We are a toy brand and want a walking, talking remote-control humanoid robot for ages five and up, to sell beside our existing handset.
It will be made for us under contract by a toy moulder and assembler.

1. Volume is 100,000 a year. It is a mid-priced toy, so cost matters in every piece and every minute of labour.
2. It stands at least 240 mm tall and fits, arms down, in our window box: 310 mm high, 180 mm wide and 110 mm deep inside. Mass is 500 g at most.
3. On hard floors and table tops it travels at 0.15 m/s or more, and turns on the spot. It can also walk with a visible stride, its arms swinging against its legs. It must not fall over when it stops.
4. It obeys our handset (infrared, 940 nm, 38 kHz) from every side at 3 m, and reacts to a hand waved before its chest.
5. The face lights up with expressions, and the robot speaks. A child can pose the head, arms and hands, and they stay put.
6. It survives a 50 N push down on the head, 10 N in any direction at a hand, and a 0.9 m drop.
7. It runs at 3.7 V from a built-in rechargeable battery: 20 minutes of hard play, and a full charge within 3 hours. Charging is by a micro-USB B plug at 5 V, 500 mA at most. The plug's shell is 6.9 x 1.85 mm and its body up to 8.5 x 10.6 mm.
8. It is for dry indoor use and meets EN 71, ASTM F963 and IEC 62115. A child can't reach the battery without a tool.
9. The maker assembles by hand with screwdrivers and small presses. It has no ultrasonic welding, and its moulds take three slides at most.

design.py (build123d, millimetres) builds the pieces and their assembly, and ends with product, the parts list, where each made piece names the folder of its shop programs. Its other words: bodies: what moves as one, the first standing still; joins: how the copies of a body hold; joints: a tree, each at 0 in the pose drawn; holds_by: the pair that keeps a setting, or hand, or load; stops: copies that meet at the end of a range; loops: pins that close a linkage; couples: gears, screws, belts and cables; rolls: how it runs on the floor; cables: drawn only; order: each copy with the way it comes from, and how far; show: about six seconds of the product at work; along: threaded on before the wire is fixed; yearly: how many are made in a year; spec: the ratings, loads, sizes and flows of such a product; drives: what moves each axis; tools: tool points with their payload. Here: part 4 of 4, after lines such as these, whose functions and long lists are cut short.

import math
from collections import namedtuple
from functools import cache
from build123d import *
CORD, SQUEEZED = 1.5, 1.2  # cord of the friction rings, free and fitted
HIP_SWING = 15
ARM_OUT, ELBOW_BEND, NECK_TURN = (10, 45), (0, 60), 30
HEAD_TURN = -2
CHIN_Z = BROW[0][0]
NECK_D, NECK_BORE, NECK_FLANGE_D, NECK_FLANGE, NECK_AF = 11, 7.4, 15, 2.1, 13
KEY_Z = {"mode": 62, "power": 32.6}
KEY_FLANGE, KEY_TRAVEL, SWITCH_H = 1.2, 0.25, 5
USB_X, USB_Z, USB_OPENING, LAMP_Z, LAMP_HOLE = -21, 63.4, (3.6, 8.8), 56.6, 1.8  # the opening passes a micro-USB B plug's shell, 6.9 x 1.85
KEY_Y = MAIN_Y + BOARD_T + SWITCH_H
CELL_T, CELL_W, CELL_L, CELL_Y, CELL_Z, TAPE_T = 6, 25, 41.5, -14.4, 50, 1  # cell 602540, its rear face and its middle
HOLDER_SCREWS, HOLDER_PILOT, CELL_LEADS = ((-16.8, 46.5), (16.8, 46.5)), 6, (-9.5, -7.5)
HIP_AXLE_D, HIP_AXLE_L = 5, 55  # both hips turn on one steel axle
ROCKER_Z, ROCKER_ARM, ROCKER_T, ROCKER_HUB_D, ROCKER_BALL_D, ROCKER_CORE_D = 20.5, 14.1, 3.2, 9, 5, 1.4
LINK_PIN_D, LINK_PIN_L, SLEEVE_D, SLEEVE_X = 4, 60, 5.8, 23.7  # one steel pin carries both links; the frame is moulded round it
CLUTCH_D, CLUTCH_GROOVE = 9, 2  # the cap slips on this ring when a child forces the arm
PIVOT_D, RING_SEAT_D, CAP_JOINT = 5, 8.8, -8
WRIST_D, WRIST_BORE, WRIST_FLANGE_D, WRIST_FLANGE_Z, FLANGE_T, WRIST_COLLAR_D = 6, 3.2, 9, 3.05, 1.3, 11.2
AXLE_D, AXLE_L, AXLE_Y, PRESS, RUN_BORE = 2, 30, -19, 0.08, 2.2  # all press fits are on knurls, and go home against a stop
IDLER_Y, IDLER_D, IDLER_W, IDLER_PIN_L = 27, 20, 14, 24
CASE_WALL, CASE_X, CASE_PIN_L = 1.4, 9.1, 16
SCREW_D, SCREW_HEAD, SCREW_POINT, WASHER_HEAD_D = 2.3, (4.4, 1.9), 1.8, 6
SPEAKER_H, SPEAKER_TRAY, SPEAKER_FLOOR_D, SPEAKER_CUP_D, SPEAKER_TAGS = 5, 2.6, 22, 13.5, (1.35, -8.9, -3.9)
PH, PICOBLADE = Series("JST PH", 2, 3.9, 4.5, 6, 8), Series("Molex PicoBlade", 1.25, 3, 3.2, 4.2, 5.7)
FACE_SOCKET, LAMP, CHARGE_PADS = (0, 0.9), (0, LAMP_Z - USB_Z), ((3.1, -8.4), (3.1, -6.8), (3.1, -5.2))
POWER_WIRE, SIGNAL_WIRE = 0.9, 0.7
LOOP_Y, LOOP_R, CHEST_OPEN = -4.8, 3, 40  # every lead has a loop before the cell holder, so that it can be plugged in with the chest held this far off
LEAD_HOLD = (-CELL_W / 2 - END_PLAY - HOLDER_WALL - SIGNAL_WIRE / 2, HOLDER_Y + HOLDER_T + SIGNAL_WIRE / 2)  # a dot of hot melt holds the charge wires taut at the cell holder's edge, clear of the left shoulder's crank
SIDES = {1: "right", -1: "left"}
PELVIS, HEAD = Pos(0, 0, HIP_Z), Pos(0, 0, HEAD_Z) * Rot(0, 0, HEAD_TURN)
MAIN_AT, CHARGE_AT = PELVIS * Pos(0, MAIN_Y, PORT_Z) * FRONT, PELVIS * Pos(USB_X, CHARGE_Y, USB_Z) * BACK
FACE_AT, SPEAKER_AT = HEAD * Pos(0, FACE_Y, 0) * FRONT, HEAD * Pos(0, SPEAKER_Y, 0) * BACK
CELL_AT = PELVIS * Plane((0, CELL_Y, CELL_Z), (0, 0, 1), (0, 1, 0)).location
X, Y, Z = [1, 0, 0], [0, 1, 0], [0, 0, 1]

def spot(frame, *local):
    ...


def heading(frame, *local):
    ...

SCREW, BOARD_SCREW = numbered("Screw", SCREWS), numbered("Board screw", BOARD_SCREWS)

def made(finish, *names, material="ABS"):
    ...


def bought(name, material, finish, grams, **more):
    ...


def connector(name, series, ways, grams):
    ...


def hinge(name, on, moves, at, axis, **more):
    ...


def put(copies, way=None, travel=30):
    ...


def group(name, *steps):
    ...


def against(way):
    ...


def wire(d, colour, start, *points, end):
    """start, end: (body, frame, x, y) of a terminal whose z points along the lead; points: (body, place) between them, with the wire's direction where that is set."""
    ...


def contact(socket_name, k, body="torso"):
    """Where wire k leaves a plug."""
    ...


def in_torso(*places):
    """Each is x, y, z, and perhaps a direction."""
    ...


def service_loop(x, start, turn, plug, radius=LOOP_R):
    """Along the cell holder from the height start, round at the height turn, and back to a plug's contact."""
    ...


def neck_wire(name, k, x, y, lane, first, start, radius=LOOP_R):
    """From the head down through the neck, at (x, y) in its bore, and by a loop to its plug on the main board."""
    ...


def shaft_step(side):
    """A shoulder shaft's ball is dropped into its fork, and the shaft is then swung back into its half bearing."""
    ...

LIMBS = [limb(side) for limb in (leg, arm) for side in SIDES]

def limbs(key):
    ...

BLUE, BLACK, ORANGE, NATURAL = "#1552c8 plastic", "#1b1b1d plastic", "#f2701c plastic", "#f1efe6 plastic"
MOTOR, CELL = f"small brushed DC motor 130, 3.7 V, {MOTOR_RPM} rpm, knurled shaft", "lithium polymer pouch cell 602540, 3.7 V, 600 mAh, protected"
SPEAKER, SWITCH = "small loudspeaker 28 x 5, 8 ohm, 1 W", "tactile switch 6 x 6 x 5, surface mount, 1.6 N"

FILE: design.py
HANDED = [f"{hand} {part}" for hand in ("Right", "Left") for part in ("cap front", "cap rear", *(f"{limb} {half}" for limb in ("upper arm", "forearm", "thigh", "boot") for half in ("outer", "inner")))]
ON_MAIN = ["Power socket-1", "Power socket-2", "Power socket-3", "Charge socket-1", "Speaker socket-1", "Face socket-1"]
IN_CHEST = ["Infrared emitter-1", "Infrared emitter-2", "Infrared receiver-1"]
ON_FACE = ["Face socket-2", "Infrared receiver-2", "Ear light-1", "Ear light-2"]
PLUGS = [name.replace("socket", "plug") for name in ON_MAIN]
CELL_TOP = CELL_AT * Pos(CELL_L / 2, 0, CELL_T / 2) * Rot(0, 90, 0)
TO_THE_FRONT, TO_THE_BACK = heading(HEAD, 0, 1, 0), heading(HEAD, 0, -1, 0)

product = {
    "name": "Space Bot, remote-controlled toy robot",
    "yearly": 100000,
    "pieces": {
        **made(BLUE, "Torso rear", "Torso front", "Helmet rear", "Helmet front", "Hand guard", "Neck", *HANDED), **made(BLUE, "Pelvis frame", material="PA6-GF30"),
        **made(BLUE, "Ear pod"),  # of a translucent grade, which glows
        **made(BLACK, "Handle", "Face mask", "Cell holder", "Right fist", "Left fist", "Right thigh pad", "Left thigh pad"),
        **made(ORANGE, "Mode key", "Power key"), **made("#5d6168 plastic", "Chest plate"), **made("#b4b8bd plastic", "Belt trim"),
        "Port surround": {"folder": "port_surround", "material": "ABS", "finish": "#f2701c paint", "inside": BLACK},  # moulded black, which stops infrared light; its rims are sprayed
        **made("#0d1018 plastic", "Visor", "Light pipe", material="PC"),  # smoked: it looks black, and lets the lit dots and infrared light through
        **made(BLACK, "Leg link", "Shoulder shaft", "Hip lever", material="acetal (POM)"),
        **made(NATURAL, "Gear case", "Gear case lid", "Rocker", "Crown gear", "Axle gear", "Drive wheel", "Idler", material="acetal (POM)"),
        **made(NATURAL, "Motor pinion", "Compound gear", material="PA6"), **made("black rubber", "Tyre", material="TPE"),
        **made("zinc steel", "Axle", material="cold-heading steel C10C"), **made("green", "Main board", "Charge board", "Face board", material="FR4"),
        "Motor": bought(MOTOR, "steel", "zinc steel", 16.6), "Motor shaft": bought(MOTOR, "steel", "steel", 0.27),
        "Motor capacitor": bought("ceramic disc capacitor 100 nF 50 V", "ceramic", "#c98a3c plastic", 0.1),
        "Cell": bought(CELL, "foil pouch, lithium polymer", "silver foil", 12), "Cell guard": bought(CELL, "circuit board under polyimide tape", "yellow tape", 0.75),
        "Cell tape": bought("double-sided foam tape 1 mm", "foam", "white", 0.1),
        "Speaker": bought(SPEAKER, "zinc steel", "zinc steel", 5.3), "Speaker cone": bought(SPEAKER, "polyester film", "black", 0.16, flexible=True),
        "Switch": bought(SWITCH, "PA6", "black plastic", 0.25), "Switch button": bought(SWITCH, "acetal (POM)", "grey plastic", 0.034),
        "Infrared emitter": bought("infrared LED 3 mm, 940 nm, 0.01 W", "epoxy", "#202838 plastic", 0.1),
        "Ear light": bought("blue LED 3 mm, legs formed, 0.03 W", "epoxy", "#9db8ff plastic", 0.1),
        "Infrared receiver": bought("infrared receiver IRM-H638T, 38 kHz", "epoxy", "black plastic", 0.1),
        "USB socket": bought("micro-USB B socket, upright, 5 V", "steel", "nickel", 0.4),
        **connector("Power", PH, 2, 0.1), **connector("Charge", PICOBLADE, 3, 0.05), **connector("Speaker", PICOBLADE, 2, 0.04), **connector("Face", PICOBLADE, 6, 0.08),
        **{name: bought(f"hardened dowel pin {d} m6 x {length}, DIN 6325", "steel", "steel", grams) for name, d, length, grams in (("Hip axle", HIP_AXLE_D, HIP_AXLE_L, 8.4), ("Link pin", LINK_PIN_D, LINK_PIN_L, 5.9))},
        "Gear pin": {"bought": f"ISO2338 {AXLE_D}x{CASE_PIN_L}"}, "Idler pin": {"bought": f"ISO2338 {AXLE_D}x{IDLER_PIN_L}"},
        **{f"{joint} ring": {"bought": f"ORING {d}x{CORD}"} for joint, d in (("Clutch", CLUTCH_D), ("Shoulder", PIVOT_D), ("Elbow", PIVOT_D), ("Wrist", WRIST_D), ("Neck", NECK_D))},
        **{name: {"bought": f"TAPPING {SCREW_D}x{length}", "finish": "blackened steel"} for name, length in (("Screw", 8), ("Board screw", 6), ("Hip screw", 8))},
        "Rocker screw": bought("washer-head tapping screw 2.3 x 5", "steel", "blackened steel", 0.35, threads=[{"male": True, "d": SCREW_D, "pitch": -1, "from": [0, 0, 0], "to": [0, 0, -5]}])},
    "bodies": {
        "torso": ["Torso rear-1"], "rocker": ["Rocker-1"], "mode key": ["Mode key-1", "Switch button-1"], "power key": ["Power key-1", "Switch button-2"],
        "head": ["Helmet rear-1", "Helmet front-1", "Visor-1", "Ear pod-1", "Ear pod-2", "Face mask-1", "Face board-1", *ON_FACE, "Face plug-2", "Speaker-1", "Speaker cone-1", *SCREW["helmet"], *BOARD_SCREW["face"]],
        **{name: copies for limb in LIMBS for name, copies in limb["bodies"].items()}},
    "joins": [
        *([trim_, "Torso front-1", "glue"] for trim_ in ("Chest plate-1", "Belt trim-1", "Port surround-1")),
        ["Light pipe-1", "Port surround-1", "glue"], ["Pelvis frame-1", "Link pin-1", "overmould"],
        ["Cell tape-1", "Cell holder-1", "glue"], ["Cell-1", "Cell tape-1", "glue"], ["Cell guard-1", "Cell-1", "solder"],
        ["Speaker-1", "Helmet rear-1", "glue"], ["Visor-1", "Helmet front-1", "glue"], ["Face mask-1", "Helmet front-1", "glue"], ["Helmet rear-1", "Helmet front-1", "snap"],
        *([part, "Main board-1", "solder"] for part in (*ON_MAIN, *IN_CHEST, "Switch-1", "Switch-2")), *([part, "Face board-1", "solder"] for part in ON_FACE), ["USB socket-1", "Charge board-1", "solder"],
        *([plug, socket_, "press"] for plug, socket_ in zip((*PLUGS, "Face plug-2"), (*ON_MAIN, "Face socket-2"))),  # held by their contacts and a friction lock
        *limbs("joins")],
    "joints": [
        *limbs("joints"), hinge("rocker", "torso", "rocker", spot(PELVIS, 0, 0, ROCKER_Z), Z),
        hinge("neck", "torso", "head", spot(HEAD, 0, 0, CHIN_Z), Z, range=[-NECK_TURN - HEAD_TURN, NECK_TURN - HEAD_TURN], holds_by=["Neck ring-1", "Helmet rear-1"]),
        *({"name": f"{key_} key", "type": "slide", "on": "torso", "moves": f"{key_} key", "at": spot(PELVIS, 0, KEY_Y, z), "axis": against(Y), "range": [0, KEY_TRAVEL], "holds_by": "hand"}  # the switch's dome pushes the key back
          for key_, z in KEY_Z.items())],
    "stops": [
        *({"joint": "right hip", "at": way * HIP_SWING, "between": ["Hip lever-1", half]} for way, half in ((1, "Torso rear-1"), (-1, "Torso front-1"))),
        *({"joint": "neck", "at": way * NECK_TURN - HEAD_TURN, "between": ["Helmet rear-1", "Neck-1"]} for way in SIDES), *limbs("stops")],
    "loops": limbs("loops"),
    "couples": limbs("couples"),
    "drives": limbs("drives"),
    "tools": limbs("tools"),
    "rolls": {"along": Y, "wheels": [[f"{name} {part}", f"{piece}-{(3 - side) // 2}"] for side, name in SIDES.items() for part, piece in (("wheels", "Tyre"), ("idler", "Idler"))]},
    # Rails: BAT 3.7 V from the protected cell through a 1.5 A resettable fuse; VBAT, 1.5 A at the peak, from BAT through a load switch; 3.3 V, 40 mA, from VBAT by the main board's regulator;
    # 5 V, 0.3 A, from the USB socket to the charger, which feeds BAT. The power key closes the load switch, and the controller holds it closed.
    # A second press, a time without commands or the watchdog opens it: that cuts the drives and all else but the charger, and leaves under 10 uA.
    # Each motor: one bridge of the DRV8833 on VBAT, limited to 0.6 A, by a red and a black wire down the leg. No brakes or encoders.
    # Speaker: PAM8302A on VBAT, two wires through the neck. Face: two 74HC595 on the face board; these, the ear lights on VBAT and the head's receiver by six wires through the neck.
    # Infrared emitters, the chest's receiver and both keys sit on the main board, at the controller's pins. The head's receiver hears the handset from the sides and from behind, through ears and helmet.
    "cables": [
        *limbs("cables"),
        *(wire(POWER_WIRE, colour, ("torso", CELL_TOP, 0, x), *in_torso((x, -11.4, 72, Z), (x + 0.5, -8.1, 75.2), (x + 2, -4.8, 72)), *service_loop(1.2 * k - 4, 62, 43, contact("cell", k)), end=contact("cell", k))
          for k, (colour, x) in enumerate(zip(("red", "black"), CELL_LEADS))),
        *(wire(SIGNAL_WIRE, colour, ("torso", CHARGE_AT * Rot(0, 180, 0), -x, y), *in_torso((*LEAD_HOLD, USB_Z + y), (LEAD_HOLD[0] + LOOP_R, LOOP_Y, USB_Z + y, X)), *service_loop(k - 7.5, 48, 31, contact("charge", k)), end=contact("charge", k))
          for k, (colour, (x, y)) in enumerate(zip(("red", "black", "white"), CHARGE_PADS))),
        *(neck_wire("speaker", k, 0.9 * k + 0.8, -1.8, 0.9 * k + 6.5, (2 * k - 1, -8, -12), ("head", SPEAKER_AT * Pos(0, *SPEAKER_TAGS[1:]) * Rot(180, 0, 0), (2 * k - 1) * SPEAKER_TAGS[0], 0), LOOP_R + 1) for k in range(2)),
        *(neck_wire("face", k, 0.9 * (k - 2.5), 1, 0.9 * k - 1, (k - 2.5, 1.5, -8), contact("face board", k, "head")) for k in range(6))],
    "order": [
        *limbs("order"),
        group("face", put("Face board-1"), put(ON_FACE, TO_THE_BACK), put("Face mask-1", TO_THE_FRONT), put(BOARD_SCREW["face"], TO_THE_BACK), put("Face plug-2", TO_THE_BACK)),
        group("neck", put("Neck-1"), put("Neck ring-1", Z)),
        group("nape", put("Helmet rear-1"), put(["Speaker-1", "Speaker cone-1"], TO_THE_FRONT)),
        group("head", put("Helmet front-1"), *(put(copy, TO_THE_BACK, 50) for copy in ("Visor-1", ["Ear pod-1", "Ear pod-2"], "@face", "@neck", "@nape", SCREW["helmet"]))),
        group("controller", put("Main board-1"), put(["Switch-1", "Switch button-1"], Y), put(["Switch-2", "Switch button-2"], Y), put(IN_CHEST, Y), put(ON_MAIN, against(Y))),
        group("chest", put("Torso front-1"), put(["Chest plate-1", "Belt trim-1"], Y), *(put(copy, against(Y)) for copy in ("Port surround-1", "Light pipe-1", ["Mode key-1", "Power key-1"], "@controller", BOARD_SCREW["main"]))),
        group("charger", put("Charge board-1"), put("USB socket-1", against(Y))),
        group("battery", put("Cell holder-1"), put("Cell tape-1", against(Y)), put(["Cell-1", "Cell guard-1"], against(Y))),
        group("frame", put("Link pin-1"), put("Pelvis frame-1", X, LINK_PIN_L)),  # in the mould
        group("legs", put("@frame"), put("Hip axle-1", X, 60), put("Rocker-1", Z), put("Rocker screw-1", Z), *(put(f"@{name} leg", [side, 0, 0], 40) for side, name in SIDES.items())),
        put("Torso rear-1"), put("Handle-1", against(Y)),
        *(put(copy, Y, 50) for copy in (SCREW["handle"], "@charger", BOARD_SCREW["charge"], "@battery", BOARD_SCREW["cell"], "@legs", BOARD_SCREW["frame"])),
        *(shaft_step(side) for side in SIDES), put("@head", Y, 50),
        group("wired chest", put("@chest"), put(PLUGS, against(Y), 15)),  # held CHEST_OPEN off the back, on the loops of the leads; the cell's plug goes in last
        put("@wired chest", Y, CHEST_OPEN), put(SCREW["torso"], against(Y), 40),
        *(step for side, name in SIDES.items() for step in (put(f"{name.capitalize()} cap front-1", Y), *(
            put(copy, against(Y), 40) for copy in (f"Shoulder ring-{(3 - side) // 2}", f"@{name} arm", f"{name.capitalize()} cap rear-1", SCREW[f"{name} shoulder"]))))],
    "show": [
        {"move": {"power key": KEY_TRAVEL}, "seconds": 0.15},
        {"light": True, "seconds": 0.15},
        {"move": {"power key": 0, "right elbow": 40, "left elbow": 30, "right arm raise": 12, "left arm raise": 15, "neck": 22}, "seconds": 1},
        *({"move": {"right hip": (-1) ** k * HIP_SWING, "roll": 30 + 45 * k, "neck": 0}, "seconds": 0.7} for k in range(4)),
        {"move": {"right hip": 0, "roll": 330}, "seconds": 1.2},
        {"move": {"right arm raise": 28, "left arm raise": 31, "right wrist": 55, "left wrist": 20, "neck": -22}, "seconds": 1}],
    "spec": {"grams": 440, "volts": 3.7, "size": [None, None, 275]}}
